**Product**
Floor-standing bicycle pump with a pressure gauge, for home riders with both road and mountain bikes.

**Why**
Small pumps tire the user before a road tyre is hard. Many riders also own both common valve types and dislike swapping adapters.

**Market**
- 100,000 a year, at a middle price

**Performance**
- Rated to 11 bar; pressure parts hold twice that
- At least 280 cm³ of air per stroke
- No more than 550 N on the handle at 6 bar
- Heaviest push to plan for: 850 N, a heavy user's full weight

**Tyre connection**
- Takes 6 mm Presta and 7.7 mm Schrader stems (ISO 4570, 6V1 and 8V1) without changing parts
- Locks on with one hand, 50 N at most
- At least 0.8 m of hose, to reach any valve position on a large wheel beside the pump

**Gauge**
- Shows tyre pressure between strokes, 0 to 11 bar, within 0.4 bar
- Marked and numbered in bar and psi, readable while standing

**Size and storage**
- Stands by itself, no taller than 750 mm with the hose stowed
- Floor space 320 × 200 mm when stowed
- No more than 1.5 kg
- Hose and its end stow on the pump

**Environment**
- Damp garages and car boots, -10 to 40 °C, dusty floors

**Maker**
An ordinary cycle-accessory firm. It and its regular suppliers cover sheet and wire work, die casting, machining, plastics and rubber moulding, tube and bar work, welding, extrusion, plating and painting, and assembly. Standard hardware is bought.

# The design

## Bore and stroke against body weight

Three limits size the cylinder: 280 cm³ per stroke, 850 N of push and 750 mm of height. The bore is 29.6 mm, an area of 688 mm². At 11 bar the air pushes back with 1.1 × 688 = 757 N, which leaves 93 N for friction and the check valve. At 6 bar it is 413 N. A 475 mm stroke sweeps 327 cm³.

A 35 mm bore would need 1.1 × 962 = 1,058 N at 11 bar, more than the user weighs. A 25 mm bore would be easy to push, but 280 cm³ then takes a 570 mm stroke. That adds 95 mm and makes the pump about 760 mm tall.

## A long, straight barrel

The barrel is drawn steel tube, 32 mm outside and 565 mm long, sawn and threaded. A moulded barrel loses because even 0.25° of draft over that length opens the bore by 2.5 mm a side, while the piston ring is squeezed only 0.45 mm.

The wall is 1.2 mm, and 0.6 mm at the turned nose. Hoop stress there is 1.1 × 14.8 / 0.6 = 27 MPa, small for S355. A 2 mm wall would add about 0.37 kg and break the mass limit.

The barrel screws into the manifold with an M32×1 thread. An O-ring seals its nose, and a plain bore above the thread takes the bending when the user leans sideways.

## Air in past the ring, air out past a stopper

The piston needs no separate intake valve. Its 3.5 mm O-ring has 2 mm of axial play. On the way up, friction drags it onto the notched lower flange, where the groove is deep and air passes behind it. On the way down it rides onto the 23.5 mm root, is squeezed 13% and seals.

The outlet is a rubber stopper on a 3.6 mm seat. Its spring is pressed 1.5 mm at about 0.21 N/mm, so it opens at 0.31 N / 10.2 mm² = 0.3 bar. A plug behind it holds the spring and limits the lift to 3 mm.

Reaching 11 bar takes a compression of 12 to 1, so little air may remain at the bottom. The piston stops 1 mm above the manifold floor as the handle meets its 3 mm rubber buffer. A hard landing crushes the buffer by 1 mm before the piston touches.

## Rod, guide and handle

The rod is 10 × 1.5 mm chromed steel tube. The full 850 N gives 850 / 40 = 21 MPa in the plain tube and 850 / 20 = 42 MPa on its tapered and chamfered top end. Pressure reaches 11 bar only after about 475 × 11/12 = 435 mm of travel, or 395 mm in a fast, hot stroke, so the rod is nearly home when the load peaks. The acetal top cap guides it over 55 mm and lets air in through three flutes.

Each rod end sits in a tapered plastic socket against a shoulder, with a 3 mm spring pin across it. The shoulder takes the push. The pin holes in the plastic are 3.3 mm, so the pins come into play only on the pull.

## Keeping feet and pressure apart

The base carries feet and the manifold carries pressure. In one piece, the valve gallery's side core would have to run through a mould for a ribbed part 275 mm wide. Apart, the base is a plain open-bottomed moulding in PP-GF30, and the manifold is a compact one in PA6-GF30 with slides. Five screws from below join them, and a cover hides the manifold.

## A reading that holds between strokes

A gauge on the barrel would fall to zero at every intake. The riser therefore branches to the gauge behind the check valve. The gauge, 72 mm across, faces upward in front of the barrel, and a collar on its housing steadies it.

A spring-loaded piston gauge would be simpler. But 2 N of seal friction on an 8 mm piston is 0.4 bar, the whole error allowed. A Bourdon tube has no sliding seal. Its tip pulls a link by about 2.4 mm, and the link pulls a 6 mm lever on the sector, which turns 23.5°. The 120:12 gearing makes that 235° at the pointer. A hairspring takes up backlash, and a loop in the sector's tail can be pinched or spread to set the span.

## Two valves, one lever

A reversible rubber would mean changing parts, so the head has a port for each valve. One cam drives both pushers outward, and each squeezes a rubber grommet round its stem. The cam's flats stand 5.4 mm from the centre when open and 6.5 mm when locked. The corners between them reach 6.7 mm, so the lever passes a high point and stays put.

A 5 mm rubber ball, carried in the cam, shuts the port that the lever points to. The Schrader grommet has a seat for the valve's rim, because rubber can't fill the thread. A brass depressor opens that valve's core.

## Joints and processes

Plug-in joints use 1.5 mm O-rings in 1.2 mm gaps, a 20% squeeze, and 2 mm spring pins. The largest, at the riser's foot, holds 1.1 × 163 = 179 N.

At 100,000 a year, moulds and press tools suit most pieces. Mouldings get draft and cored sections. Threads are cut after moulding. Rubber parts are pressed, with parting lines clear of their sealing faces. Gauge plates, link and sector are stamped; the socket and pinion are turned. Hose, O-rings, screws, ball and spring pins are bought.

## Order of assembly

1. Pull the rubber feet into the base.
2. Fit stopper, spring, plug and riser to the manifold; screw it to the base, then the cover.
3. Build the gauge, plug it onto the riser and pin it.
4. Screw the barrel down through the gauge's collar.
5. Assemble piston, rod, buffers, cap and handle; slide them in and fix the cap with one screw.
6. Pin on the swivel, then fit the hose and the assembled head.

## Check against the brief

- **11 bar, twice that held:** to be tested. The barrel has ample margin (54 MPa at 22 bar, yield 355 MPa) and the hose bursts at 60 bar. The mouldings and gauge tube need a 22 bar proof test; the sector reaches its stop at about 13 bar.
- **Air per stroke:** met, 327 cm³ against 280 cm³.
- **550 N at 6 bar:** 413 N from pressure, an estimated 464 N with friction; to be tested.
- **850 N push:** to be tested. Reaching 11 bar is estimated at 823 N, a thin margin; if the test exceeds 850 N, the bore must shrink, and 28 mm still sweeps 292 cm³. If the taper carried nothing, the rod's end would press the handle's shoulder at about 42 MPa, so creep needs a trial; if the end sinks in, narrow the 7 mm hole beyond the shoulder and add a steel washer.
- **Both valves:** the stems fit; sealing is to be tested. A Presta stem threaded up to its shoulder may hiss; its grommet would then need a seat for that shoulder.
- **Lever, 50 N:** estimated at 24 N; force and one-handed use are to be tested. The user must turn it away from the port in use, or that port stays shut, so the head needs a mark.
- **Hose:** met, about 0.9 m against 0.8 m. That suits a wheel on the floor but is short for a bike in a repair stand.
- **Gauge:** reading between strokes is met by the branch behind the check valve. Accuracy and reading it while standing are to be tested. Numbering is missed: the dial has bar and psi ticks but no figures, which must be added.
- **Height:** met, 667 mm over the stowed hose, of 750 mm allowed.
- **Floor space:** met only with the handle left roughly across the treads. The base is 275 × 154 mm, and the handle then brings the depth to about 170 mm. The handle turns freely, and fore and aft it would take about 233 mm, over the 200 mm limit, so it needs a catch.
- **Mass:** the specification says 1.2 kg and an estimate over the pieces gives nearly 1.4 kg. Both are under 1.5 kg; to be weighed.
- **Standing and stowage:** met. The weight falls between the feet, 6.5 mm behind the barrel's axis, and the toe, 110 mm in front. The hose runs over the handle and through a clip on the cap, and the head hangs from it.
- **Damp, dust and temperature:** to be tested. The barrel's bore is bare steel and relies on grease; if it rusts in a damp trial, it must be plated.
- **Middle price:** not costed.

design.py (build123d, millimetres) builds the pieces and their assembly, and ends with product, the parts list, where each made piece names the folder of its shop programs. Its other words: bodies: what moves as one, the first standing still; joins: how the copies of a body hold; joints: a tree, each at 0 in the pose drawn; after: joints that move first; holds_by: the pair that keeps a setting, or hand, or load; flexible: thin and springy; stops: copies that meet at the end of a range; loops: pins that close a linkage; couples: gears, screws, belts and cables; followers: pushed along until they touch; springs: their two ends; order: each copy with the way it comes from, and how far; show: about six seconds of the product at work; along: threaded on before the wire is fixed; flexes: a piece that bends as the hinge; bends: pressed aside as the other moves; in_place: wound, tied or threaded where it sits; yearly: how many are made in a year; spec: the ratings, loads, sizes and flows of such a product. Part 1 of 2:

FILE: design.py
"""Floor bicycle pump, 11 bar, with a Bourdon gauge and a twin head."""
from math import acos, asin, atan2, copysign, cos, degrees, pi, radians, sin, tan

from build123d import *


CUT, KEEP = Mode.SUBTRACT, Mode.INTERSECT
UP = (Align.CENTER, Align.CENTER, Align.MIN)
DRAFT, RIB_DRAFT = 1, 0.6
TAPER = tan(radians(RIB_DRAFT))

# Fine threads and the plain length at each end of a tapped one; they are cut, where others would mould them
PITCH, RUN_OUT = 1, 1.5
ELBOW_THREAD, STEM_THREAD, PORT_THREAD = 12, 16, 20

# Base: half of its plan as (x, y, corner radius)
BASE_PLAN = [(15.5, -107.5, 4), (24, -80.5, 50), (41, -48.5, 12), (141, -13.5, 10), (118.5, 35, 11), (55, 44, 200)]
TOE_TIP = (0, -110, 40)
BASE_WALL, RIM_H, TOE_H, RIM_SLOPE = 3, 3, 11.5, 29
TREAD_CROWN, TREAD_END = 22.5, (145, 10.5)
TREAD_FRONT, TREAD_SWEEP, TREAD_SLOPE, TREAD_BLEND = (23, -52), 23, 20, 25
DECK_Z, DECK_T = 8, 3.5  # the pocket floor that carries manifold and cover
RIB_T, CROSS_RIBS, TIE_RIBS = 1.4, (48, 72), (-23, -11)
DECK_RIB_T, DECK_RIBS_X, DECK_RIBS_Y = 2.6, (-9, 9), (-50, TIE_RIBS[0], 0)
FOOT_X, FOOT_Y, FOOT_HEAD_D = 97.5, 6.5, 12
FOOT_PAD, FOOT_NECK, FOOT_NECK_D, FOOT_PROUD = 3, 14, 10.4, 0.5
TOE_Y, HEEL_Y, HEEL_CLEAR = -98, 40, 0.2
MANIFOLD_SCREWS = [(21.5 * cos(radians(a)), 21.5 * sin(radians(a))) for a in (30, 90, 150, 210, 330)]
COVER_SCREWS = [(-17, -36), (17, -36)]
BOSS_D, PILOT_D = 10.4, 4

# Cover: the hump; its ramp as (y, z)
COVER_R, COVER_NOSE, COVER_TIP, COVER_WALL, COVER_LEAN = 30.3, (12.5, -90.5), -92.5, 2.5, 4
RAMP = [(-98, 11.2), (-85, 13), (-70, 17), (-52, 26.5), (-33, 42.5), (-15, 56), (5, 66), (35, 76)]

# Barrel, piston and rod
BARREL_D, BORE, BARREL_L, BARREL_Z = 32, 29.6, 565, 21
BARREL_NOSE, BARREL_NOSE_D, BARREL_THREAD = 7, 30.8, 16  # M32x1, deep in the manifold's socket
FOOT_LEAD, TOP_LEAD = (0.4, 2), (0.7, 12)  # lead-ins for the O-rings (wide, long); the top one takes in the screw's hole
BACK_ANGLE, CAP_SCREW_Z, CAP_SCREW_R, CAP_PILOT, CAP_HOLE, CAP_SPIGOT = 135, 580, 18.5, 2.8, 3.7, 11
STROKE, BUFFER, RATED_BAR = 475, 3, 11
PISTON_H, PISTON_D, ROD_SEAT = 34, 29, 10.5
PISTON_Z = BARREL_Z + BUFFER / 3  # it lands on the manifold before the buffer is crushed
RING_BORE, RING_CORD, RING_PLAY, GROOVE_Z, GROOVE_D = 23.5, 3.5, 2, 2.5, 21.5
ROD_D, ROD_WALL, ROD_L, ROD_CHAMFER = 10, 1.5, 605, 0.2
ROD_HOLE, ROD_PIN_D, ROD_PIN_HOLE, ROD_PIN_IN = 9.96, 3, 3.3, 18  # each end seats in a taper; its pin grips the steel and has room in the plastic
ROD_PINS = (ROD_PIN_IN, ROD_L - ROD_PIN_IN)
ROD_Z = PISTON_Z + ROD_SEAT
CAP_Z = BARREL_Z + BARREL_L
CAP_D, CAP_TOP, CAP_SKIRT, CAP_BAND, CAP_GROOVES, CLIP_Y = 38.5, 3, 20, 13, 20, -26.5
GUIDE_L = CAP_Z - (PISTON_Z + PISTON_H + BUFFER + STROKE)

# Handle: even rows from the middle out (half width, depth, half width of the flat, height)
HANDLE_Z, HANDLE_L, HANDLE_TURN, NECK_D = 640, 233, -24, 15
HANDLE_ROWS = [(15, 17, 5, 14.5), (15, 14.5, 5.5, 14.5), (15.5, 11, 6.5, 14), (16.5, 8.5, 8, 13.5), (17.5, 7, 10.5, 12.5),
               (19, 5.5, 14, 11), (20, 4.5, 15.5, 9.5), (18.5, 3.5, 12, 9), (14, 2, 6.5, 8.5)]
HANDLE_RIBS, HANDLE_RIB_PITCH, HANDLE_SPINES = 9, 23, 8.5
NECK_L = HANDLE_Z - (CAP_Z + CAP_TOP + BUFFER)
ROD_TOP = ROD_Z + ROD_L - HANDLE_Z
ROD_ENDS = (PISTON_H - ROD_SEAT, NECK_L + ROD_TOP)

# Manifold and check valve, from the gallery's axis
GALLERY_Z, INLET_Y, WELL_RIM = 16, -8, 19
SOCKET_RIM, SOCKET_FIT = 44, 32.1
SOCKET_BEVEL = Plane(Pos(0, 2, SOCKET_RIM) * Rot(X=27))  # clears the cover's ramp
SOCKET_FLOOR = BARREL_Z - GALLERY_Z
SOCKET_THREAD = (SOCKET_FLOOR + BARREL_NOSE - PITCH, SOCKET_FLOOR + BARREL_THREAD - 2 * PITCH)
NOSE_SEAL, NOSE_RING, NOSE_GLAND_D, NOSE_GLAND_W = SOCKET_FLOOR + 3.6, 30.5, 33.2, 2
SEAT_Y, PLUG_Y, PLUG_L, PLUG_HEAD, STOPPER_HEAD, STOPPER_STEM, VALVE_LIFT = -17, -50.5, 18, 1.2, 5, 5, 3
SEAT_D, STOPPER_D, PLUG_BODY_D, DELIVERY_Y = 3.6, 5.8, 7.4, -29
SPRING_D, SPRING_WIRE, SPRING_COILS, SPRING_FREE = 5, 0.4, 11, 12
SPRING_L = SEAT_Y - STOPPER_HEAD - PLUG_Y - PLUG_L

# Glands for O-rings of 1.5 mm cord, squeezed 20%: land and bore stand off the radius of the root; the lead-in is (wide, long)
CORD, GLAND_W, LAND, SEAL, LEAD = 1.5, 2.2, 1.05, 1.2, (0.4, 1.2)
OUTLET_ROOT, SWIVEL_ROOT, SMALL_ROOT, LARGE_ROOT = 3, 3.5, 4, 6
SMALL_LAND, SMALL_BORE = SMALL_ROOT + LAND, SMALL_ROOT + SEAL
LARGE_LAND, LARGE_BORE = LARGE_ROOT + LAND, LARGE_ROOT + SEAL

# Plug-in joints: the pin crosses a guide that is wider than the O-ring; ramp, seal and tip are measured on from the pin
LOCK_D, NOTCH_D, LOCK_DEPTH, LOCK_OUT = 2, 2.4, 3.5, 1.2
SPIGOT_STEP, SPIGOT_RAMP, SPIGOT_SEAL, SPIGOT_TIP = 0.5, (1.8, 3.2), 4.9, 7.5
PLUG_PIN = (SMALL_ROOT + LOCK_OUT, PLUG_Y + LOCK_DEPTH)

# Riser, outlet and hose
RISER_Y, RISER_D, OUTLET_Z, OUTLET_L = -31.5, 16, 50, 15.5
RISER_FOOT = GALLERY_Z + WELL_RIM - OUTLET_Z
RISER_BORE, RISER_WAIST = 7.4, 35
ELBOW_D, ELBOW_L, ELBOW_LEAN, ELBOW_SHOULDER, ELBOW_BARB = 15, 8.5, 45, 8.5, 16.5
ELBOW_Y = RISER_Y - OUTLET_L - ELBOW_L
SPINDLE_D, SPINDLE_HEAD = 12.2, 2.2
SWIVEL_SEALS, SWIVEL_RAMP, SPINDLE_PIN = (-3.6, 5.2), (1.8, 3.2), ELBOW_L + LOCK_DEPTH
HOSE_D, HOSE_BORE = 10, 5
BARB_D, BARB_L, AIR_D, NUT_DEPTH, NUT_THROAT = 6.8, 10, 3, 11, 10.1
HOSE_RUN = [(43, -43, 118, 110), (42, -21, 205, 700), (26, 5, 345, 1500), (3, 26.5, 520, 450), (1.5, 21.5, 661.5, 20.5), (1, -22.5, 661.5, 21.5),
            (-0.5, -28, 545, 280)]  # corners and bend radii of the stored hose

# Twin head: ports along x, cam along y, stem along z
HEAD_AT, HEAD_STEM, HEAD_TURN = (-23.5, -42, 354), (10, 4, 68), -20
HUB_R, HUB_FRONT, HUB_BACK, CHAMBER_FRONT = 11.4, -12.5, 11.5, -7.5
STEM_D, STEM_SHOULDER = 18.5, 47.5
STEM_END, STEM_NOSE, PORT_NOSE, TAIL_D, TAIL_FLANGE, TAIL_L, TAIL_SEAL = 57, 0.8, 3.2, 14.4, 2, 6, -2.8
GRIP_X, GRIP_Z, GRIP_L, GRIP_R, GRIP_STEP, GRIP_GROOVES = 7.4, 29, 30, 52, 3.3, 7
PORT_FLOOR, PORT_SHOULDER, PORT_END = 8.7, 15, 23.7
PORT_CAP_D, PORT_CAP_L, PORT_CAP_DEPTH, PORT_CAP_RIBS = 23.4, 10.7, 9, 10
CAM_LOW, CAM_HIGH, CAM_CORNER, CAM_BACK, CAM_SEAL, WASHER_T = 5.4, 6.5, 4.5, 4.8, 7.5, 0.8
CAM_GROOVE, CAM_NOTCH = 2.6, 2.9  # the groove's floor is a second, steeper cam for the depressor
CAM_END = HUB_FRONT - 0.15
LEVER_Y, LEVER_L, LEVER_W, LEVER_TURN = 13.5, 44, 15, 90
PUSHER_L, PUSHER_FLANGE, PUSHER_NOSE, PUSHER_POCKET, PUSHER_SLOT, PUSHER_TRAVEL = 9, 7, (10.4, 9.2, 3), 5.8, 4.8, 1.5
DEPRESSOR_W, DEPRESSOR_H, DEPRESSOR_T, DEPRESSOR_TAIL, DEPRESSOR_BACK = 9.6, 1.2, 1, 2.4, 0.7
SHUTTLE_D, SHUTTLE_BORE, SHUTTLE_SEAT = 5, 5.2, 3.8
SHUTTLE_Z, SHUTTLE_CONE = CAM_HIGH - SHUTTLE_D / 2, SHUTTLE_D / 2 / sin(radians(45))
SHUTTLE_TRAVEL = CAM_HIGH + SHUTTLE_SEAT / 2 - SHUTTLE_CONE - SHUTTLE_Z
GROMMET_LIP, GROMMET_GROOVE, GROMMET_BAND, GROMMET_SQUEEZE = 8.6, 11.2, 6, 0.2
GROMMET_L = PORT_SHOULDER + PORT_CAP_DEPTH - CAM_LOW - PUSHER_L + GROMMET_SQUEEZE
DEPRESSOR_TRAVEL = PUSHER_SLOT - DEPRESSOR_H - GROMMET_SQUEEZE / 2
SCHRADER_D, PRESTA_D = 7.7, 6  # valve stems to ISO 4570: 8V1 (Schrader) and 6V1 (Presta)
SCHRADER_SEAT_D, SCHRADER_SEAT_T, SCHRADER_GROOVE = 5, 1.2, 9.6  # the rubber seat for the rim of an 8V1 stem, and the groove above it

# Gauge: from the dial's axis, on the inside of the housing's floor
GAUGE_Y, GAUGE_Z, GAUGE_D, GAUGE_FLOOR, GAUGE_RIM, GAUGE_BORE = -58, 163.5, 72, 2.5, 18, 67.4
COLLAR_D, COLLAR_H, COLLAR_TOP = 39.5, 15, -0.5
SOCKET_Y = RISER_Y - GAUGE_Y
CUSHION = 2.5  # a squeezed O-ring under the housing takes up the play of the pin
RISER_TOP = GAUGE_Z - GAUGE_FLOOR - CUSHION - OUTLET_Z
SOCKET_PIN = -18.5  # below the bridge's skirt, where a punch reaches it
DIAL_Z, DIAL_D, DIAL_T, POINTER_Z, POINTER_T, WINDOW_TOP = 12.3, 67, 1.5, 14.6, 1, 19.5
ZERO_ANGLE, SWEEP, FULL_PSI, PSI_PER_BAR, TICK_W, TICK_DEPTH = 27.5, 235, 160, 14.5, 0.4, 0.3
SCALE_RINGS = (17.8, 20.8)
DIAL_HOLE, KEY_W, KEY_DEPTH, PAD_BORE, PAD_T, PAD_SQUEEZED = 4, 2, 2.4, 59, 2, 1.4
SNAP_ANGLES, SNAP_DEPTH, SNAP_PLAY = (30, 150, 210, 330), 2.2, 0.2
BEZEL_Z = GAUGE_RIM + SNAP_PLAY
BEZEL_LIP = WINDOW_TOP - BEZEL_Z
TICKS = [(ZERO_ANGLE - SWEEP * psi / FULL_PSI, 22 if psi % 20 else 21.3, 24.3 if psi % 20 else 25.5) for psi in (0, *range(6, 161, 2))]
TICKS += [(ZERO_ANGLE - SWEEP * k / 5 * PSI_PER_BAR / FULL_PSI, 15.5 if k % 5 else 14.3, 17.3) for k in (0, *range(2, 56))]
# Its movement
BLOCK_W, BLOCK_H, SOCKET_L, SOCKET_BORE, SLOT_DEPTH = 12, 9, SPIGOT_TIP - SOCKET_PIN, 4.5, 3
FEED_D, SCREW_D, SCREW_L, SCREW_DRILL, SCREW_DRILLED = 1.2, 2, 5, 1.6, 6.2
RISER_PIN = GAUGE_Z + SOCKET_PIN - OUTLET_Z
TUBE_R, TUBE_ARC, TUBE_W, TUBE_H, TUBE_WALL, TUBE_CORNER, TUBE_END, TUBE_Z = 23, 240, 1.8, 6, 0.25, 0.85, 4, 4.5
TUBE_OPENS = 3.8  # degrees at 11 bar
MODULE, PINION_TEETH, SECTOR_TEETH, SECTOR_CUT, BACKLASH = 0.3, 12, 120, 15, 0.04
PINION_SHIFT, SECTOR_SHIFT = 0.3, -0.15  # the teeth stand a little deep in mesh, since the pivots' play lets them part
RATIO = SECTOR_TEETH / PINION_TEETH
PLATE_T, LOWER_PLATE_Z, SECTOR_Z, SECTOR_T, LINK_Z, LINK_T, TIP_T = 1, 2, 7.6, 0.4, 8.1, 0.5, 1.2
PILLAR_L = BLOCK_H - LOWER_PLATE_Z - PLATE_T
PIVOT_D, PIVOT_HOLE, POINTER_HOLE, PILLAR_D, TENON_D, TENON_HOLE, TEETH_Z = 2.03, 2.1, 2, 4, 2.4, 2.5, 3
ARBOR_ANGLE, TAIL_R, LOOP_L, TIP_L, TIP_REACH, TIP_CORNER, TONGUE_L, TONGUE_W = 150, 6, 5, 6, 6, 2, 3, 4.4
SECTOR_REST, SECTOR_STOP = -SWEEP / RATIO / 2, 16  # the second pillar stops it at 13 bar, while its teeth still mesh
HAIR_WIRE, HAIR_Z, HAIR_WRAP, HAIR_SEAT, HAIR_HOLE, HAIR_TAIL, HAIR_KNEE = 0.15, 4.5, 300, 2.8, 0.4, 1, 0.22
HAIR_RADII = [(HAIR_SEAT + HAIR_WIRE) / 2, *[2 + 0.3 * k for k in range(12)]]
HAIR_HOOK = (PILLAR_D + HAIR_WIRE) / 2
HAIR_LEAN = degrees(asin(HAIR_KNEE / (HAIR_RADII[0] - HAIR_KNEE)))
HAIR_START = (HAIR_RADII[0] - HAIR_KNEE) * cos(radians(HAIR_LEAN)) - HAIR_TAIL
HAIR_BENDS = [(HAIR_KNEE, 90 + HAIR_LEAN), (HAIR_RADII[0], 180 - HAIR_LEAN), *[(r, 180) for r in HAIR_RADII[1:]]]
PINION_TURN = 180 / PINION_TEETH - SECTOR_REST * RATIO


def polar(r, angle):
    return Vector(r * cos(radians(angle)), r * sin(radians(angle)))


ARBOR = polar(MODULE * (PINION_TEETH + SECTOR_TEETH) / 2, ARBOR_ANGLE)
HAIR_END = HAIR_RADII[0] + 2 * (sum(HAIR_RADII[1::2]) - sum(HAIR_RADII[::2]))
STOP_ANGLE = ARBOR_ANGLE + 180 + SECTOR_STOP + SECTOR_CUT * 180 / SECTOR_TEETH
PILLARS = [polar(HAIR_END - HAIR_HOOK, ARBOR_ANGLE), ARBOR + polar(12, STOP_ANGLE) + polar(PILLAR_D / 2, STOP_ANGLE + 90)]
PEG = Vector(-4, 5)
PLATE_SCREWS = [Vector(x, SOCKET_Y - 3.5) for x in (-3.5, 3.5)]
TUBE_CENTRE = Vector(BLOCK_W / 2, SOCKET_Y - TUBE_R)
TIP_AT = Location(TUBE_CENTRE + polar(TUBE_R, 90 - TUBE_ARC) + polar(TUBE_END, -TUBE_ARC), -TUBE_ARC)
TUBE_POLE = TUBE_CENTRE + polar(TUBE_R * sin(radians(TUBE_ARC / 2)) / radians(TUBE_ARC / 2), 90 - TUBE_ARC / 2)
TIP_PIN = (TIP_AT * Pos(TIP_L / 2, TIP_REACH)).position
TAIL_PIN = ARBOR + polar(TAIL_R, 180 + SECTOR_REST)
LINK = TAIL_PIN - TIP_PIN


def outline(*points):
    """A sketch through the points; a third number rounds that corner."""
    with BuildSketch() as shape:
        Polygon(*[p[:2] for p in points])
        for x, y, radius in (p for p in points if len(p) == 3):
            fillet(shape.vertices().sort_by_distance((x, y, 0))[0], radius)
    return shape.sketch


def disc(d, z=0, at=((0, 0),)):
    """A sketch of circles at height z."""
    with BuildSketch(Plane.XY.offset(z)) as shape:
        with Locations(*at):
            Circle(d / 2)
    return shape.sketch


def cone(d, z, height, draft=DRAFT, at=((0, 0),), mode=Mode.ADD):
    """Drafted bosses or cored holes: d across at z, narrowing over the height (negative: downward)."""
    radii = (d / 2, d / 2 - abs(height) * tan(radians(draft)))
    with Locations(*[(x, y, z + height / 2) for x, y in at]):
        Cone(*(radii if height > 0 else radii[::-1]), abs(height), mode=mode)


def cross_hole(d, y, z):
    """A hole along x."""
    with Locations((0, y, z)):
        Cylinder(d / 2, 20, rotation=(0, 90, 0), mode=CUT)


def rib(length, z, height, t=RIB_T):
    """A drafted rib along y that thickens upward from its edge at z."""
    root = t / 2 + height * TAPER
    return extrude(Plane.XZ * outline(*both_sides([(t / 2, z), (root, z + height)])), length / 2, both=True, mode=Mode.PRIVATE)


def both_sides(points):
    return [*points, *[(-p[0], *p[1:]) for p in reversed(points)]]


def gland(root, land, z, way=1):
    """Half section of an O-ring groove centred at z."""
    half = way * GLAND_W / 2
    return [(land, z - half - way * 0.1), (root, z - half), (root, z + half), (land, z + half + way * 0.1)]


def spigot(root, shoulder, pin, grooved=False):
    """Half section of a plug-in spigot from its shoulder: guide (grooved for the pin, or not), ramp, gland and tip."""
    way, land = copysign(1, pin - shoulder), root + LAND
    groove = gland(root, land + SPIGOT_STEP, pin, way) if grooved else []
    return [(land + SPIGOT_STEP, shoulder), *groove, (land + SPIGOT_STEP, pin + way * SPIGOT_RAMP[0]), (land, pin + way * SPIGOT_RAMP[1]),
            *gland(root, land, pin + way * SPIGOT_SEAL, way), (land, pin + way * (SPIGOT_TIP - 0.5)), (land - 0.4, pin + way * SPIGOT_TIP)]


def receiver(root, rim, pin):
    """Half section of the drafted bore that takes a spigot, from its rim to past the tip."""
    way = copysign(1, pin - rim)
    steps = [(SPIGOT_STEP + 0.2, way * (rim - pin)), (SPIGOT_STEP, way * (rim - pin) + 0.3), (SPIGOT_STEP, SPIGOT_RAMP[0]), (0, SPIGOT_RAMP[1]), (0, SPIGOT_TIP + 0.5)]
    return [(root + SEAL + step + (SPIGOT_SEAL - on) * TAPER, pin + way * on) for step, on in steps]


def lead_in(r, z, way):
    """Half section of the mouth at z of a bore that an O-ring enters, from the inside out."""
    return [(r, z - way * LEAD[1]), (r + LEAD[0], z)]


def tapped(d, depth):
    """Half section of a tapped hole, with a plain mouth for the male thread's run-out and room for the tap's tip."""
    return [((d - PITCH) / 2, depth), ((d - PITCH) / 2, depth - RUN_OUT), (d / 2, depth - RUN_OUT), (d / 2, RUN_OUT), (d / 2 + 0.2, 0)]


def barb(z):
    """Half section of a barb for hose of 5 mm bore."""
    return [(HOSE_BORE / 2 + 0.1, z), (HOSE_BORE / 2 + 0.1, z + 6), (BARB_D / 2, z + 6.3), (2.3, z + BARB_L), (0, z + BARB_L)]


def base_plan(inset):
    corners = [TOE_TIP, *both_sides(BASE_PLAN)]
    points = [Vector(c[:2]) for c in corners]
    inward = [(b - a).normalized().rotate(Axis.Z, 90) for a, b in zip(points, points[1:] + points[:1])]
    moved = [p + (inward[k - 1] + inward[k]) * (inset / (1 + inward[k - 1].dot(inward[k]))) for k, p in enumerate(points)]
    return outline(*[(p.X, p.Y, c[2] * (1 - inset / 25)) for p, c in zip(moved, corners)])


def base_form(wall):
    """The outside of the base or, with a wall, the room under it."""
    top = TREAD_CROWN + 1
    with BuildPart() as form:
        with BuildSketch(Plane.XZ.offset(-60)):
            with BuildLine():
                x, z = TREAD_END
                ThreePointArc((-x, z - wall), (0, TREAD_CROWN - wall), (x, z - wall))
                Polyline((x, z - wall), (x, 0), (-x, 0), (-x, z - wall))
            make_face()
        extrude(amount=180)
        for side in (1, -1):
            front = Location((side * TREAD_FRONT[0], TREAD_FRONT[1], TOE_H - wall), side * TREAD_SWEEP) * Rot(X=TREAD_SLOPE)
            split(bisect_by=Plane(front), keep=Keep.BOTTOM)
        fillet(form.edges().filter_by(GeomType.ELLIPSE), TREAD_BLEND - wall)
        Box(2 * x, 240, TOE_H - wall, align=UP)
        levels = ((0, 0), (RIM_H, 0.05), (top, (top - RIM_H) * tan(radians(RIM_SLOPE))))
        loft([Pos(Z=z) * base_plan(inset + wall) for z, inset in levels], ruled=True, mode=KEEP)
    return form.part


def cover_plan(grow, z):
    r, nose = COVER_R + grow, (COVER_NOSE[0] + 0.8 * grow, COVER_NOSE[1] - 0.8 * grow)
    with BuildSketch(Plane.XY.offset(z)) as plan:
        with BuildLine():
            ThreePointArc((-r, 0), (0, r), (r, 0))
            mirror(TangentArc((r, 0), nose, tangent=(0, -1)), Plane.YZ)
            ThreePointArc(nose, (0, COVER_TIP - grow), (-nose[0], nose[1]))
        make_face()
        fillet(plan.vertices().group_by(Axis.Y)[0], 3)
    return plan.sketch

def make_base():
    feet, screws, under = both_sides([(FOOT_X, FOOT_Y)]), MANIFOLD_SCREWS + COVER_SCREWS, DECK_Z - DECK_T
    with BuildPart() as room:  # ribbed underside
        add(base_form(BASE_WALL))
        loft([cover_plan(2.4, 0), cover_plan(2.9, TREAD_CROWN)], mode=CUT)
        ribs = [(0, FOOT_Y, 280, 90), (0, 0, 280, 0), *[(0, y, 2 * CROSS_RIBS[1], 90) for y in TIE_RIBS]]
        with BuildPart(mode=CUT):
            for x, y, length, angle in ribs + both_sides([(x, 0, 110, 0) for x in (*CROSS_RIBS, FOOT_X)]):
                add(Location((x, y), angle) * rib(length, 0, TREAD_CROWN))
            cone(16.2, 0, TREAD_CROWN, -DRAFT, feet)
    with BuildPart() as cells:  # heavier ribs under the barrel
        loft([cover_plan(-0.2, 0), cover_plan(-0.3, under)])
        for x, y, angle in [(x, 0, 0) for x in DECK_RIBS_X] + [(0, y, 90) for y in DECK_RIBS_Y]:
            add(Location((x, y), angle) * rib(200, 0, under, DECK_RIB_T), mode=CUT)
    with BuildPart() as base:
        add(base_form(0))
        add([room.part, cells.part], mode=CUT)
        loft([cover_plan(0.2, DECK_Z), cover_plan(0.4, TREAD_CROWN + 1)], mode=CUT)
        cone(4.4, DECK_Z, TREAD_CROWN, -DRAFT, [(0, COVER_R - 1.4)], CUT)  # room for the stub of the cover's gate
        extrude(disc(5.5, DECK_Z, screws), -DECK_T, mode=CUT)
        head = FOOT_HEAD_D / 2  # a funnel leads each foot's head in
        seat = outline((0, 0), (10, 0), (9.5, FOOT_PAD), (head + 0.2, FOOT_PAD), (FOOT_NECK_D / 2, FOOT_NECK), (head + 0.1, FOOT_NECK), (head + 0.3, TREAD_CROWN), (0, TREAD_CROWN))
        seat = revolve(Plane.XZ * seat, mode=Mode.PRIVATE)
        with Locations(*feet):
            add(seat, mode=CUT)
        for end, clear in ((HEEL_Y, FOOT_PROUD), (2 * HEEL_Y, HEEL_CLEAR)):  # it stands on its rubber pads and its toe, and the heel catches it
            extrude(outline(*both_sides([(TREAD_END[0], TOE_Y), (TREAD_END[0], end)])), clear, mode=CUT)
    return base.part


def make_foot():
    head = FOOT_HEAD_D / 2
    with BuildPart() as foot:  # its pad, and its hollow stem, which a rod stretches through the base
        revolve(Plane.XZ * outline((3.3, 0), (9, 0, 0.8), (9, FOOT_PAD), (head + 0.1, FOOT_PAD), (FOOT_NECK_D / 2, FOOT_NECK), (head, FOOT_NECK),
                                   (head, FOOT_NECK + 3.1, 0.8), (0, FOOT_NECK + 4.6), (0, FOOT_NECK + 1.5), (2.9, FOOT_NECK + 1, 1)))
    return foot.part


def cover_form(wall):
    """The outside of the hump or, with a wall, the room under it."""
    top = RAMP[-1][1] + 2
    with BuildPart() as form:
        levels = ((DECK_Z, 0), (TREAD_CROWN, 0.2), (top, (top - TREAD_CROWN) * tan(radians(COVER_LEAN))))
        loft([cover_plan(-inset - wall, z) for z, inset in levels], ruled=True)
        with BuildSketch(Plane.YZ.offset(-40)):
            with BuildLine():
                ramp = Spline(*[(y + 0.4 * wall, z - 0.95 * wall) for y, z in RAMP])
                Polyline(ramp @ 1, (40, top + 5), (-100, top + 5), ramp @ 0)
            make_face()
        extrude(amount=80, mode=CUT)
    return form.part


def make_cover():
    with BuildPart() as room:
        add(cover_form(COVER_WALL))
        with BuildPart(mode=CUT):  # screw bosses, tied to the wall
            cone(BOSS_D - 0.8, DECK_Z, 40, -RIB_DRAFT, COVER_SCREWS)
            add([Location((1.5 * x, y), 90) * rib(10, DECK_Z, 40) for x, y in COVER_SCREWS])
            cone(PILOT_D, DECK_Z, 40, RIB_DRAFT, COVER_SCREWS, CUT)
    with BuildPart() as cover:
        add(cover_form(0))
        fillet(cover.faces().sort_by(SortBy.AREA)[-1].edges(), 2)
        add(room.part, mode=CUT)
        cone(BARREL_D + 1, 48, 26, RIB_DRAFT, mode=CUT)
        r = RISER_D / 2 + 0.5  # the keyhole passes over riser and outlet
        extrude(Pos(0, RISER_Y, 25) * outline(*both_sides([(r, -OUTLET_L - 0.5, 1), (r, r, r - 0.5)])), 27, taper=RIB_DRAFT, mode=CUT)
    return cover.part


def make_manifold():
    under, floor, core, fit = DECK_Z - GALLERY_Z, SOCKET_FLOOR, (BARREL_D - PITCH) / 2, SOCKET_FIT / 2
    with BuildPart() as manifold:
        revolve(Plane.XZ * outline((0, floor - 3), (16.3, floor - 3, 1), (16.5, under), (19.6, under), (19.8, 0), (19.3, SOCKET_RIM), (0, SOCKET_RIM)))
        split(bisect_by=SOCKET_BEVEL, keep=Keep.BOTTOM)
        for height in (under, 11):
            cone(BOSS_D, 0, height, at=MANIFOLD_SCREWS)
        cone(PILOT_D, under, 17, RIB_DRAFT, MANIFOLD_SCREWS, CUT)
        cone(4, floor - 3, under - floor + 3)  # post under the floor
        cone(20.8, 0, WELL_RIM, at=[(0, RISER_Y)])
        well = outline((0, WELL_RIM), *receiver(LARGE_ROOT, WELL_RIM, WELL_RIM - LOCK_DEPTH), (LARGE_BORE - 0.1, 3), (0, 3))
        revolve(Plane.XZ.offset(-RISER_Y) * well, Axis((0, RISER_Y, 0), (0, 0, 1)), mode=CUT)
        extrude(Pos(Z=-4.5) * outline(*both_sides([(4.4, -18), (4.4, -3.5, 4)])), floor + 3, taper=-DRAFT)
        revolve(outline((0, SEAT_Y), (7.5, SEAT_Y), (7.5, RISER_Y - 8), (8, RISER_Y - 11), (8, PLUG_Y), (0, PLUG_Y)), Axis.Y)
        # barrel socket: the gland round the nose, the thread, and above it a plain bore that bears the barrel's bending
        low, high = SOCKET_THREAD
        revolve(Plane.XZ * outline((0, floor), (core, floor), (core, low), (BARREL_D / 2, low), (BARREL_D / 2, high), (fit, high), (fit, SOCKET_RIM), (0, SOCKET_RIM)), mode=CUT)
        extrude(disc(NOSE_GLAND_D, NOSE_SEAL), NOSE_GLAND_W / 2, both=True, mode=CUT)
        # gallery: the plug's bore, the chamber, the valve seat
        revolve(outline((0, PLUG_Y), *receiver(SMALL_ROOT, PLUG_Y, PLUG_PIN[1]), (4.4, RISER_Y - 3.5), (SEAT_D / 2 + 2.45, SEAT_Y - 2.45), (SEAT_D / 2, SEAT_Y),
                        (SEAT_D / 2 - 0.1, INLET_Y), (0, INLET_Y)), Axis.Y, mode=CUT)
        cone(4.5, floor, -floor - 2.2, at=[(0, INLET_Y)], mode=CUT)  # from the barrel
        cone(5, WELL_RIM, -WELL_RIM, at=[(0, DELIVERY_Y)], mode=CUT)  # to the riser
        cross_hole(LOCK_D, RISER_Y - LARGE_ROOT - LOCK_OUT, WELL_RIM - LOCK_DEPTH)
        extrude(disc(LOCK_D, 0, [PLUG_PIN]), -under, both=True, mode=CUT)
    return manifold.part


def make_stopper():
    r, seat, end = STOPPER_D / 2, SEAT_D / 2, STOPPER_HEAD + STOPPER_STEM
    with BuildPart() as stopper:
        revolve(Plane.XZ * outline((0, -1), (seat - 1, -1), (r, r - seat), (r, STOPPER_HEAD), (1.9, STOPPER_HEAD), (1.7, end, 0.5), (0, end)))
        with BuildSketch(Plane.XY.offset(STOPPER_HEAD)):  # guide fins
            for angle in (0, 90):
                SlotOverall(8, 1.4, rotation=angle)
        extrude(amount=-2)
    return stopper.part


def make_valve_spring():  # opens at 0.3 bar
    with BuildPart() as spring:
        Cylinder(SPRING_D / 2, SPRING_L, align=UP)
        Hole(SPRING_D / 2 - SPRING_WIRE)
    return spring.part


def make_valve_plug():  # its peg centres the spring and stops the stopper
    peg = PLUG_L + SPRING_L - STOPPER_STEM - VALVE_LIFT
    with BuildPart() as plug:
        revolve(Plane.XZ * outline((0, -PLUG_HEAD), (6.8, -PLUG_HEAD, 0.6), (6.8, 0), *spigot(SMALL_ROOT, 0, LOCK_DEPTH, grooved=True),
                                   (PLUG_BODY_D / 2, LOCK_DEPTH + SPIGOT_TIP), (PLUG_BODY_D / 2, PLUG_L), (1.9, PLUG_L), (1.7, peg), (0, peg)))
        cone(4, -PLUG_HEAD, PLUG_HEAD + PLUG_L - 2, RIB_DRAFT, mode=CUT)
    return plug.part


def make_barrel():
    r, bore, nose = BARREL_D / 2, BORE / 2, BARREL_NOSE_D / 2
    with BuildPart() as barrel:
        revolve(Plane.XZ * outline((bore, 0), (nose - FOOT_LEAD[0], 0), (nose, FOOT_LEAD[1]), (nose, BARREL_NOSE), (r, BARREL_NOSE + r - nose), (r, BARREL_L),
                                   (bore + TOP_LEAD[0], BARREL_L), (bore, BARREL_L - TOP_LEAD[1])))
        extrude(Rot(Z=BACK_ANGLE) * (Plane.YZ * disc(CAP_PILOT, 0, [(0, CAP_SCREW_Z - BARREL_Z)])), BARREL_D, mode=CUT)
    return barrel.part


def make_top_cap():
    r, fit = CAP_D / 2, BARREL_D / 2 + 0.15
    with BuildPart() as cap:
        revolve(Plane.XZ * outline((0, -CAP_SKIRT), (r - 1, -CAP_SKIRT, 0.6), (r, -CAP_BAND), (r - 0.4, CAP_TOP - 2), (r - 4, CAP_TOP), (0, CAP_TOP)))
        with BuildSketch(Plane.XY.offset(2 - CAP_BAND)):  # grip grooves, but for clip and screw
            for angle in range(9, 360, 360 // CAP_GROOVES):
                if abs(angle - 270) > 30 and angle != BACK_ANGLE:
                    with Locations(Location(polar(r, angle), angle)):
                        Rectangle(2.4, 2.2)
        extrude(amount=CAP_SKIRT, taper=-RIB_DRAFT, mode=CUT)
        with BuildPart():  # hose clip
            extrude(Pos(Z=-CAP_BAND) * outline(*both_sides([(7, CLIP_Y - 4, 1.5), (12, -12)])), CAP_BAND + CAP_TOP, taper=DRAFT)
            extrude(Plane.YZ * outline((-15, CAP_TOP), (CLIP_Y - 5, CAP_TOP), (CLIP_Y - 5, -4.5)), r, both=True, mode=CUT)
            cone(HOSE_D - 0.2, -CAP_BAND, CAP_SKIRT, -RIB_DRAFT, [(0, CLIP_Y)], CUT)
            extrude(Pos(0, CLIP_Y, -CAP_BAND) * outline(*both_sides([(4.8, -5), (3.6, 0)])), CAP_SKIRT, taper=-RIB_DRAFT, mode=CUT)
        pocket = outline(*both_sides([(2, -19.9), (7.5, -22.8, 1), (8.7, -16.2, 1), (2, -18.1)]))  # cores the clip's root
        extrude(Pos(Z=-CAP_SKIRT) * pocket, CAP_SKIRT - 2.5, taper=RIB_DRAFT, mode=CUT)
        revolve(Plane.XZ * outline((0, 0), (fit, 0), (fit + 0.2, -CAP_SKIRT), (0, -CAP_SKIRT)), mode=CUT)
        # rod guide, and a spigot in the bore that puts the screw in double shear
        revolve(Plane.XZ * outline((0, 0), (8.2, 0), (7.7, -GUIDE_L), (0, -GUIDE_L)))
        revolve(Plane.XZ * outline((12.2, 0), (BORE / 2 + TOP_LEAD[0] - 0.2, 0), (BORE / 2 - 0.15, -CAP_SPIGOT), (12.4, -CAP_SPIGOT)))
        revolve(Plane.XZ * outline((0, CAP_TOP), (5.4, CAP_TOP), (5.15, -CAP_SKIRT), (5.45, -GUIDE_L), (0, -GUIDE_L)), mode=CUT)
        for end in (CAP_TOP, -GUIDE_L):  # three flutes let the air in
            cone(2.2, -CAP_SKIRT, end + CAP_SKIRT, -RIB_DRAFT, [tuple(polar(ROD_D / 2, a))[:2] for a in (30, 150, 270)], CUT)
        with Locations(Rot(Z=BACK_ANGLE) * Pos(CAP_SCREW_R, 0, CAP_SCREW_Z - CAP_Z) * Rot(Y=90)):
            Cylinder(CAP_PILOT / 2, 16, mode=CUT)
            Cylinder(CAP_HOLE / 2, 6, mode=CUT)
            Cylinder(3.5, 2, align=UP, mode=CUT)
    return cap.part


def make_rod():
    r, (low, high) = ROD_D / 2, ROD_ENDS
    with BuildPart() as rod:  # its ends taper as their sockets do
        revolve(Plane.XZ * outline((0, 0), (r - low * TAPER, 0), (r, low), (r, ROD_L - high), (r - high * TAPER, ROD_L), (0, ROD_L)))
        chamfer(rod.faces().filter_by(Plane.XY).edges(), ROD_CHAMFER)
        Hole(r - ROD_WALL)
        for z in ROD_PINS:
            cross_hole(ROD_PIN_D, 0, z)
    return rod.part


def make_piston():  # its ring lies loose on the way up, and rides onto the full root on the way down
    r, root, land = PISTON_D / 2, GROOVE_D / 2, GROOVE_Z + RING_CORD + RING_PLAY
    with BuildPart() as piston:
        revolve(Plane.XZ * outline((0, 0), (1.5, 0), (1.8, ROD_SEAT - 2.5), (8.7, ROD_SEAT - 2.5, 1), (8.9, 0), (r - 0.8, 0), (r, 1), (r, GROOVE_Z - 0.1),
                                   (root, GROOVE_Z + 0.1), (root, land - RING_CORD), (RING_BORE / 2, land - 2), (RING_BORE / 2, land - 0.1),
                                   (r, land + 0.1), (r, land + 1), (r - 0.2, land + 12), (r - 2.2, land + 12), (r - 2.4, land + 2.5, 1), (7.7, land + 2.5, 1),
                                   (7.4, PISTON_H), (0, PISTON_H)))
        cone(ROD_HOLE, PISTON_H, -ROD_ENDS[0], RIB_DRAFT, mode=CUT)
        with BuildSketch():  # air notches, open while the ring lies on the lower flange
            with PolarLocations(r, 4, 45):
                Rectangle(9, 5)
        extrude(amount=GROOVE_Z + 0.4, taper=3, mode=CUT)
        cross_hole(ROD_PIN_HOLE, 0, ROD_SEAT + ROD_PIN_IN)
    return piston.part


def handle_form(room):
    """The handle's outside, or the room under it."""
    sections = []
    for k in range(1 - len(HANDLE_ROWS), len(HANDLE_ROWS)):
        half, depth, flat, height = HANDLE_ROWS[abs(k)]
        x = k * HANDLE_L / 2 / (len(HANDLE_ROWS) - 1)
        if room:
            x, half, flat, height = 0.97 * x, half - 3.6, flat - 1.8, height - 3
        with BuildSketch(Plane.YZ.offset(x)) as section:
            with BuildLine():
                rim = (half + 0.4, -25) if room else (half - 0.8 - depth / 25, -depth)
                mirror([Bezier((half, 0), (half - 0.3, 0.45 * height), (flat, height)),
                        Line((half, 0), rim) if room else Bezier((half, 0), (half - depth / 60, -0.7 * depth), rim)], Plane.YZ)
                ThreePointArc((flat, height), (0, height + flat / 30), (-flat, height))
                Line(rim, (-rim[0], rim[1]))
            make_face()
        sections.append(section.sketch)
    with BuildPart() as form:
        loft(sections)
        end = outline((x - 0.3, -30), (x - 0.3, 0), (x - 0.8, 10, 7), (x - 12, 11), (x + 5, 16), (x + 5, -30))
        if room:
            end = outline((x - 0.1, -6), (x - 0.6, 7, 4), (x - 8, 8), (x + 5, 16), (x + 5, -6))
        mirror(extrude(Plane.XZ * end, 30, both=True, mode=CUT), Plane.YZ, mode=CUT)
    return form.part


def make_handle():
    with BuildPart() as room:  # ribbed underside
        add(handle_form(True))
        with BuildPart(mode=CUT):
            spine, cross_rib = rib(HANDLE_L, -26, 42), rib(50, -26, 42)
            with GridLocations(0, HANDLE_SPINES, 1, 2):
                add(spine, rotation=(0, 0, 90))
            with GridLocations(HANDLE_RIB_PITCH, 0, HANDLE_RIBS, 1):
                add(cross_rib)
    with BuildPart() as handle:
        add(handle_form(False))
        fillet([edge for edge in handle.edges() if abs(edge.center().X) > 0.45 * HANDLE_L and abs(edge.center().Y) > 3], 2)
        add(room.part, mode=CUT)
        revolve(Plane.XZ * outline((0, -NECK_L), (NECK_D / 2, -NECK_L), (NECK_D / 2 + 0.5, -18), (NECK_D / 2 + 0.85, 11.8), (0, 12.5)))
        cone(ROD_HOLE, -NECK_L, ROD_ENDS[1], RIB_DRAFT, mode=CUT)
        cone(ROD_D - 2 * ROD_WALL, ROD_TOP, 10 - ROD_TOP, mode=CUT)
        with Locations((0, 0, HANDLE_ROWS[0][3] + 12.5)):  # saddle for the hose
            Cylinder(13.5, 40, rotation=(90, 0, 0), mode=CUT)
        with Locations((0, 0, ROD_TOP - ROD_PIN_IN)):  # the pin runs across the grip
            Cylinder(ROD_PIN_HOLE / 2, 20, rotation=(90, 0, 0), mode=CUT)
    return handle.part


def make_riser():
    r, pin, top = RISER_D / 2, RISER_FOOT - LOCK_DEPTH, RISER_TOP
    with BuildPart() as riser:
        revolve(Plane.XZ * outline((0, top), (r, top), (r, RISER_FOOT + 2.2), (r + 1, RISER_FOOT + 1.5), (r + 1, RISER_FOOT),
                                   *spigot(LARGE_ROOT, RISER_FOOT, pin), (0, pin - SPIGOT_TIP)))
        revolve(outline((0, 0), (r - 0.2, 0), (r - 0.2, -OUTLET_L), (0, -OUTLET_L)), Axis.Y)
        with BuildSketch(Plane.YZ):  # apron that shuts the cover's keyhole
            with Locations((1.6 - OUTLET_L, -11.5)):
                Rectangle(2.4, 21)
        extrude(amount=r - 0.5, both=True, taper=DRAFT)
        # bores for the air, the gauge and the spindle, and holes for their pins
        for end in (pin - SPIGOT_TIP, top):
            cone(RISER_BORE, RISER_WAIST, end - RISER_WAIST, -RIB_DRAFT, mode=CUT)
        bore = receiver(SMALL_ROOT, top, RISER_PIN)
        revolve(Plane.XZ * outline((0, top), *bore, (0, bore[-1][1])), mode=CUT)
        revolve(outline((0, -OUTLET_L), *receiver(OUTLET_ROOT, -OUTLET_L, LOCK_DEPTH - OUTLET_L), (OUTLET_ROOT, 0), (0, 0)), Axis.Y, mode=CUT)
        cross_hole(LOCK_D, SMALL_ROOT + LOCK_OUT, RISER_PIN)
        cross_hole(LOCK_D, LOCK_DEPTH - OUTLET_L, -OUTLET_ROOT - LOCK_OUT)
        cross_hole(NOTCH_D, -LARGE_ROOT - LOCK_OUT, pin)
    return riser.part


def make_spindle():
    neck, land, tip = SPINDLE_HEAD - ELBOW_L, SWIVEL_ROOT + LAND, SPINDLE_PIN + SPIGOT_TIP
    with BuildPart() as spindle:  # hollow; it feeds the elbow through a waist between two O-rings
        journal = [(SMALL_LAND, neck), *gland(SMALL_ROOT, SMALL_LAND, SWIVEL_SEALS[0]), (SMALL_LAND, -AIR_D / 2), (SWIVEL_ROOT, -AIR_D / 2),
                   (SWIVEL_ROOT, SWIVEL_RAMP[0]), (land, SWIVEL_RAMP[1]), *gland(SWIVEL_ROOT, land, SWIVEL_SEALS[1])]
        revolve(outline((0, -ELBOW_L - 0.4), (2.5, -ELBOW_L - 0.4, 10), (SPINDLE_D / 2, 1 - ELBOW_L), (SPINDLE_D / 2, neck), *journal,
                        *spigot(OUTLET_ROOT, ELBOW_L, SPINDLE_PIN), (1.72, tip), (1.45, neck), (0, neck)), Axis.Y)
        cross_hole(AIR_D - 0.6, 0, 0)
        cross_hole(NOTCH_D, SPINDLE_PIN, -OUTLET_ROOT - LOCK_OUT)
    return spindle.part


def make_elbow():
    r, back, recess, neck = ELBOW_D / 2, ELBOW_L - 0.2, SPINDLE_D / 2 + 0.15, SPINDLE_HEAD - ELBOW_L + 0.1
    with BuildPart() as elbow:
        revolve(outline((0, -ELBOW_L), (r, -ELBOW_L, 0.8), (r, back, 0.5), (0, back)), Axis.Y)
        revolve(Plane.XZ * outline((0, 0), (6.9, 0), (6.9, ELBOW_SHOULDER), (ELBOW_THREAD / 2, ELBOW_SHOULDER), (ELBOW_THREAD / 2, ELBOW_BARB - 0.7),
                                   (ELBOW_THREAD / 2 - 0.7, ELBOW_BARB), *barb(ELBOW_BARB)))
        narrow = SWIVEL_ROOT + SEAL  # the bore is stepped, so that no O-ring is squeezed as it passes the air hole
        revolve(outline((0, back), (narrow - 0.03, back), (narrow + 0.02, SWIVEL_RAMP[1]), (SMALL_BORE - 0.05, SWIVEL_RAMP[0]), *lead_in(SMALL_BORE + 0.02, neck, -1),
                        (recess, neck), (recess, -ELBOW_L), (0, -ELBOW_L)), Axis.Y, mode=CUT)
        cone(AIR_D + 0.4, ELBOW_BARB + BARB_L, -ELBOW_BARB - BARB_L, RIB_DRAFT, mode=CUT)
    return elbow.part

def hose_nut(d, length, thread, flutes, flute_d, flute_depth, flute_z):
    """A fluted nut that slides on the hose; its throat squeezes the hose where the barb swells it."""
    r, throat = d / 2, NUT_THROAT / 2
    with BuildPart() as nut:
        revolve(Plane.XZ * outline((r, 0), (r - 0.3, length - 7, 12), (7.3, length, 1), (throat + 0.4, length), (throat, length - 1.5), (throat, length - 4),
                                   (throat + 0.4, NUT_DEPTH), *tapped(thread, NUT_DEPTH)))
        with BuildSketch(Plane.XY.offset(flute_z)):
            with PolarLocations(r + flute_d / 2 - flute_depth, flutes):
                Circle(flute_d / 2)
        extrude(amount=length, taper=-DRAFT, mode=CUT)
    return nut.part


def make_outlet_nut():
    return hose_nut(18, 18, ELBOW_THREAD, 12, 2.6, 0.7, 3)


def make_head_nut():
    return hose_nut(21.5, 21, STEM_THREAD, 6, 20, 1, 0)


def make_hose_tail():
    with BuildPart() as tail:
        revolve(Plane.XZ * outline((0, -TAIL_L), (SMALL_LAND - 0.5, -TAIL_L), (SMALL_LAND, 0.7 - TAIL_L), *gland(SMALL_ROOT, SMALL_LAND, TAIL_SEAL),
                                   (SMALL_LAND, 0), (TAIL_D / 2, 0), (TAIL_D / 2, TAIL_FLANGE), *barb(TAIL_FLANGE)))
        cone(AIR_D + 0.3, -TAIL_L, TAIL_L + TAIL_FLANGE + BARB_L, RIB_DRAFT, mode=CUT)
    return tail.part


def make_head_body():
    with BuildPart() as body:
        r, nose = PORT_THREAD / 2, PORT_END - PORT_NOSE
        port = [(8.5, 9.6, 8), (PORT_SHOULDER, 11.3), (PORT_SHOULDER, r), (nose - 0.7, r), (nose, r - 0.7), (PORT_END, r - 0.7), (PORT_END, 0)]
        revolve(outline(*both_sides(port)), Axis.X)
        revolve(outline((0, HUB_FRONT), (5.5, HUB_FRONT), (HUB_R - 0.8, -7.5, 3), (HUB_R, 0), (HUB_R - 0.3, HUB_BACK), (0, HUB_BACK)), Axis.Y)
        r, nose = STEM_THREAD / 2, STEM_END - STEM_NOSE
        revolve(Plane.XZ * outline((0, 0), (8, 0), (STEM_D / 2, STEM_SHOULDER), (r, STEM_SHOULDER), (r, nose - 0.7), (r - 0.7, nose),
                                   (r - 0.7, STEM_END), (0, STEM_END)))
        with BuildSketch(Plane.XZ):  # finger grips: a scoop in each side, with grooves across it
            with Locations((GRIP_X + GRIP_R, GRIP_Z)):
                Circle(GRIP_R)
                with PolarLocations(GRIP_R - 0.3, GRIP_GROOVES, 180 - GRIP_STEP * (GRIP_GROOVES - 1) / 2, GRIP_STEP * GRIP_GROOVES):
                    Circle(0.9)
                Rectangle(3 * GRIP_R, GRIP_L, mode=KEEP)
            mirror(about=Plane.YZ)
        extrude(amount=STEM_D / 2, both=True, mode=CUT)
        # bores of the ports, the cam and the stem; flat-sided guides key the pushers
        with BuildSketch(Plane.YZ):
            RectangleRounded(*PUSHER_NOSE, rotation=90)
            offset(amount=0.2)
        extrude(amount=PORT_FLOOR, both=True, mode=CUT)
        bore = outline((0, PORT_FLOOR), (LARGE_BORE - 0.03, PORT_FLOOR), *lead_in(LARGE_BORE + 0.11, PORT_END, 1), (0, PORT_END))
        mirror(revolve(Plane.ZX * bore, Axis.X, mode=CUT), Plane.YZ, mode=CUT)
        revolve(outline((0, HUB_FRONT), (3.15, HUB_FRONT), (3.15, CHAMBER_FRONT - 2), (4.2, CHAMBER_FRONT - 2), (4.2, CHAMBER_FRONT),
                        (LARGE_BORE - 0.14, CHAMBER_FRONT), *lead_in(LARGE_BORE + 0.03, HUB_BACK, 1), (0, HUB_BACK)), Axis.Y, mode=CUT)
        revolve(Plane.XZ * outline((0, 0), (1.7, 0), (1.8, 9.5), (4.75, 9.5), *lead_in(SMALL_BORE + 0.02, STEM_END, 1), (0, STEM_END)), mode=CUT)
        stop = outline(*both_sides([(PORT_SHOULDER - 0.5, 0.6 - HUB_R, 1), (PORT_SHOULDER - 0.5, -LEVER_W / 2)]))  # ends the lever's turn
        extrude(Plane.XZ.offset(-LEVER_Y - 1.7) * stop, LEVER_Y + 1.7, taper=-RIB_DRAFT)
    return body.part


def make_lever():
    inner, outer = LEVER_Y, LEVER_Y + 3
    with BuildPart() as lever:
        revolve(outline((0, CAM_END), (2.5, CAM_END), (3, CAM_END + 1.3), (3, CAM_BACK), (LARGE_LAND - 0.4, CAM_BACK), (LARGE_LAND, CAM_BACK + 0.5),
                        *gland(LARGE_ROOT, LARGE_LAND, CAM_SEAL), (LARGE_LAND, inner), (0, inner)), Axis.Y)
        with BuildSketch(Plane.XZ.offset(-CAM_BACK)):  # two-lobed cam
            RectangleRounded(2 * CAM_LOW, 2 * CAM_HIGH, CAM_CORNER)
        extrude(amount=CAM_BACK - CHAMBER_FRONT - 0.2)
        w = LEVER_W / 2
        extrude(Plane.XZ.offset(-inner) * outline(*both_sides([(w, 0.3 - w, w - 0.1), (w, 12, 30), (5, LEVER_L, 4)])), inner - outer)
        with BuildSketch(Plane.XZ.offset(0.5 - outer)):  # finger wings
            SlotOverall(24, 4)
        extrude(amount=-2.5)
        revolve(outline((0, 2.8), (0.8, 2.8), (3.3, 5.3, 1), (3.8, outer + 2), (0, outer + 2)), Axis.Y, mode=CUT)
        # the lobe on the lever's side carries the shuttle, so the port that the lever points to is shut
        r, apex = SHUTTLE_BORE / 2, SHUTTLE_Z - SHUTTLE_CONE
        revolve(Plane.XZ * outline((0, apex), (r, apex + r), (r + 0.04, CAM_HIGH), (0, CAM_HIGH)), mode=CUT)
        with BuildSketch(Plane.XZ.offset(-CAM_GROOVE / 2)):  # a groove feeds the other port; its deep side lets the air behind the shuttle
            Circle(LARGE_BORE)
            Ellipse(CAM_NOTCH, CAM_HIGH + 0.1, mode=CUT)
            walls = both_sides([(CAM_NOTCH - 0.4, 0), (r + 1.3, apex + r), (r + 1.3, CAM_HIGH)])
            add(outline(*walls[:3], (-r - 1.3, CAM_HIGH - 1), *walls[4:]), mode=CUT)  # lower where the depressor leaves the shuttle
            with Locations((0.8, -LARGE_BORE)):
                Rectangle(CAM_LOW, LARGE_BORE + apex + r + 0.2, align=Align.MIN)
        extrude(amount=CAM_GROOVE, mode=CUT)
        extrude(Plane.XZ.offset(3) * disc(2.4), 10, mode=CUT)
    return lever.part


def make_pusher():  # with a seat for the shuttle, a slot for the depressor and room for a Presta valve's tip
    step, pocket = PORT_FLOOR - CAM_LOW, PUSHER_POCKET / 2
    with BuildPart() as pusher:
        with BuildSketch(Plane.XY.offset(step)):
            RectangleRounded(*PUSHER_NOSE)
        extrude(amount=-step, taper=RIB_DRAFT)
        revolve(Plane.XZ * outline((0, step), (LARGE_ROOT - 0.04, step), (LARGE_ROOT, PUSHER_FLANGE), (LARGE_LAND, PUSHER_FLANGE), (LARGE_LAND, PUSHER_L), (0, PUSHER_L)))
        revolve(Plane.XZ * outline((0, 0), (SHUTTLE_SEAT / 2, 0), (AIR_D / 2, (SHUTTLE_SEAT - AIR_D) / 2), (AIR_D / 2, 2.4), (pocket, 3.8), (pocket + 0.1, PUSHER_L),
                                   (0, PUSHER_L)), mode=CUT)
        with BuildSketch(Plane.XY.offset(PUSHER_L - PUSHER_SLOT)):
            Rectangle(DEPRESSOR_W + 0.3, DEPRESSOR_T + 0.25)
        extrude(amount=PUSHER_SLOT, taper=-RIB_DRAFT, mode=CUT)
    return pusher.part


def make_depressor():  # its tail rides in the cam's groove; its tip comes out and opens a Schrader core only once the grommet grips
    w, tail, face = DEPRESSOR_W / 2, DEPRESSOR_TAIL / 2, CAM_LOW + PUSHER_L - CAM_NOTCH
    bar, tip = face - PUSHER_SLOT, face + SCHRADER_SEAT_T - DEPRESSOR_BACK
    with BuildPart() as blade:
        extrude(outline(*both_sides([(tail, 0, tail - 0.1), (tail, bar), (w, bar), (w, bar + DEPRESSOR_H), (1, bar + DEPRESSOR_H), (1, tip, 0.5)])), DEPRESSOR_T)
    return blade.part


def grommet(bore, groove_d, lip_d, lip_t, *seat):
    """60 Shore A. Squeezed against its cap, its band closes on the valve's stem and its groove takes up the rest; its lip shuts the depressor in"""
    r, lip, groove, band = LARGE_BORE + 0.1, lip_d / 2, groove_d / 2, bore / 2
    with BuildPart() as ring:
        revolve(Plane.XZ * outline((lip, 0), (r, 0, 0.5), (r, GROMMET_L, 0.5), (band + 1, GROMMET_L), (band, GROMMET_L - 1.2), (band, GROMMET_BAND),
                                   (groove, GROMMET_BAND - 1), (groove, lip_t + 0.6), *seat, (lip, lip_t)))
    return ring.part


def make_schrader_grommet():  # its band grips the thread, and the valve's rim seals on its lip
    return grommet(SCHRADER_D + 0.1, SCHRADER_GROOVE, SCHRADER_SEAT_D, SCHRADER_SEAT_T, (GROMMET_LIP / 2, SCHRADER_SEAT_T))


def make_presta_grommet():
    return grommet(PRESTA_D - 0.3, GROMMET_GROOVE, GROMMET_LIP, 1)


def make_port_cap():
    r, depth = PORT_CAP_D / 2, PORT_CAP_DEPTH
    with BuildPart() as cap:
        revolve(Plane.XZ * outline((r, 0), (r - 0.2, PORT_CAP_L, 1.8), (5.5, PORT_CAP_L), (4.4, depth), *tapped(PORT_THREAD, depth)))
        with BuildSketch():
            with PolarLocations(r - 0.5, PORT_CAP_RIBS):
                Circle(0.8)
        extrude(amount=PORT_CAP_L - 2.2, taper=DRAFT)
    return cap.part


def gauge_vents():
    """Slots through the housing's floor that end in ledges for the bezel's barbs"""
    with BuildPart() as vents:
        with BuildSketch(Plane.XY.offset(-GAUGE_FLOOR)):
            with Locations(*[Location(polar(GAUGE_BORE / 2 - 0.7, angle), angle) for angle in SNAP_ANGLES]):
                Rectangle(2.8, 7.4)
        extrude(amount=GAUGE_FLOOR + GAUGE_RIM - SNAP_DEPTH + SNAP_PLAY, taper=RIB_DRAFT)
    return vents.part
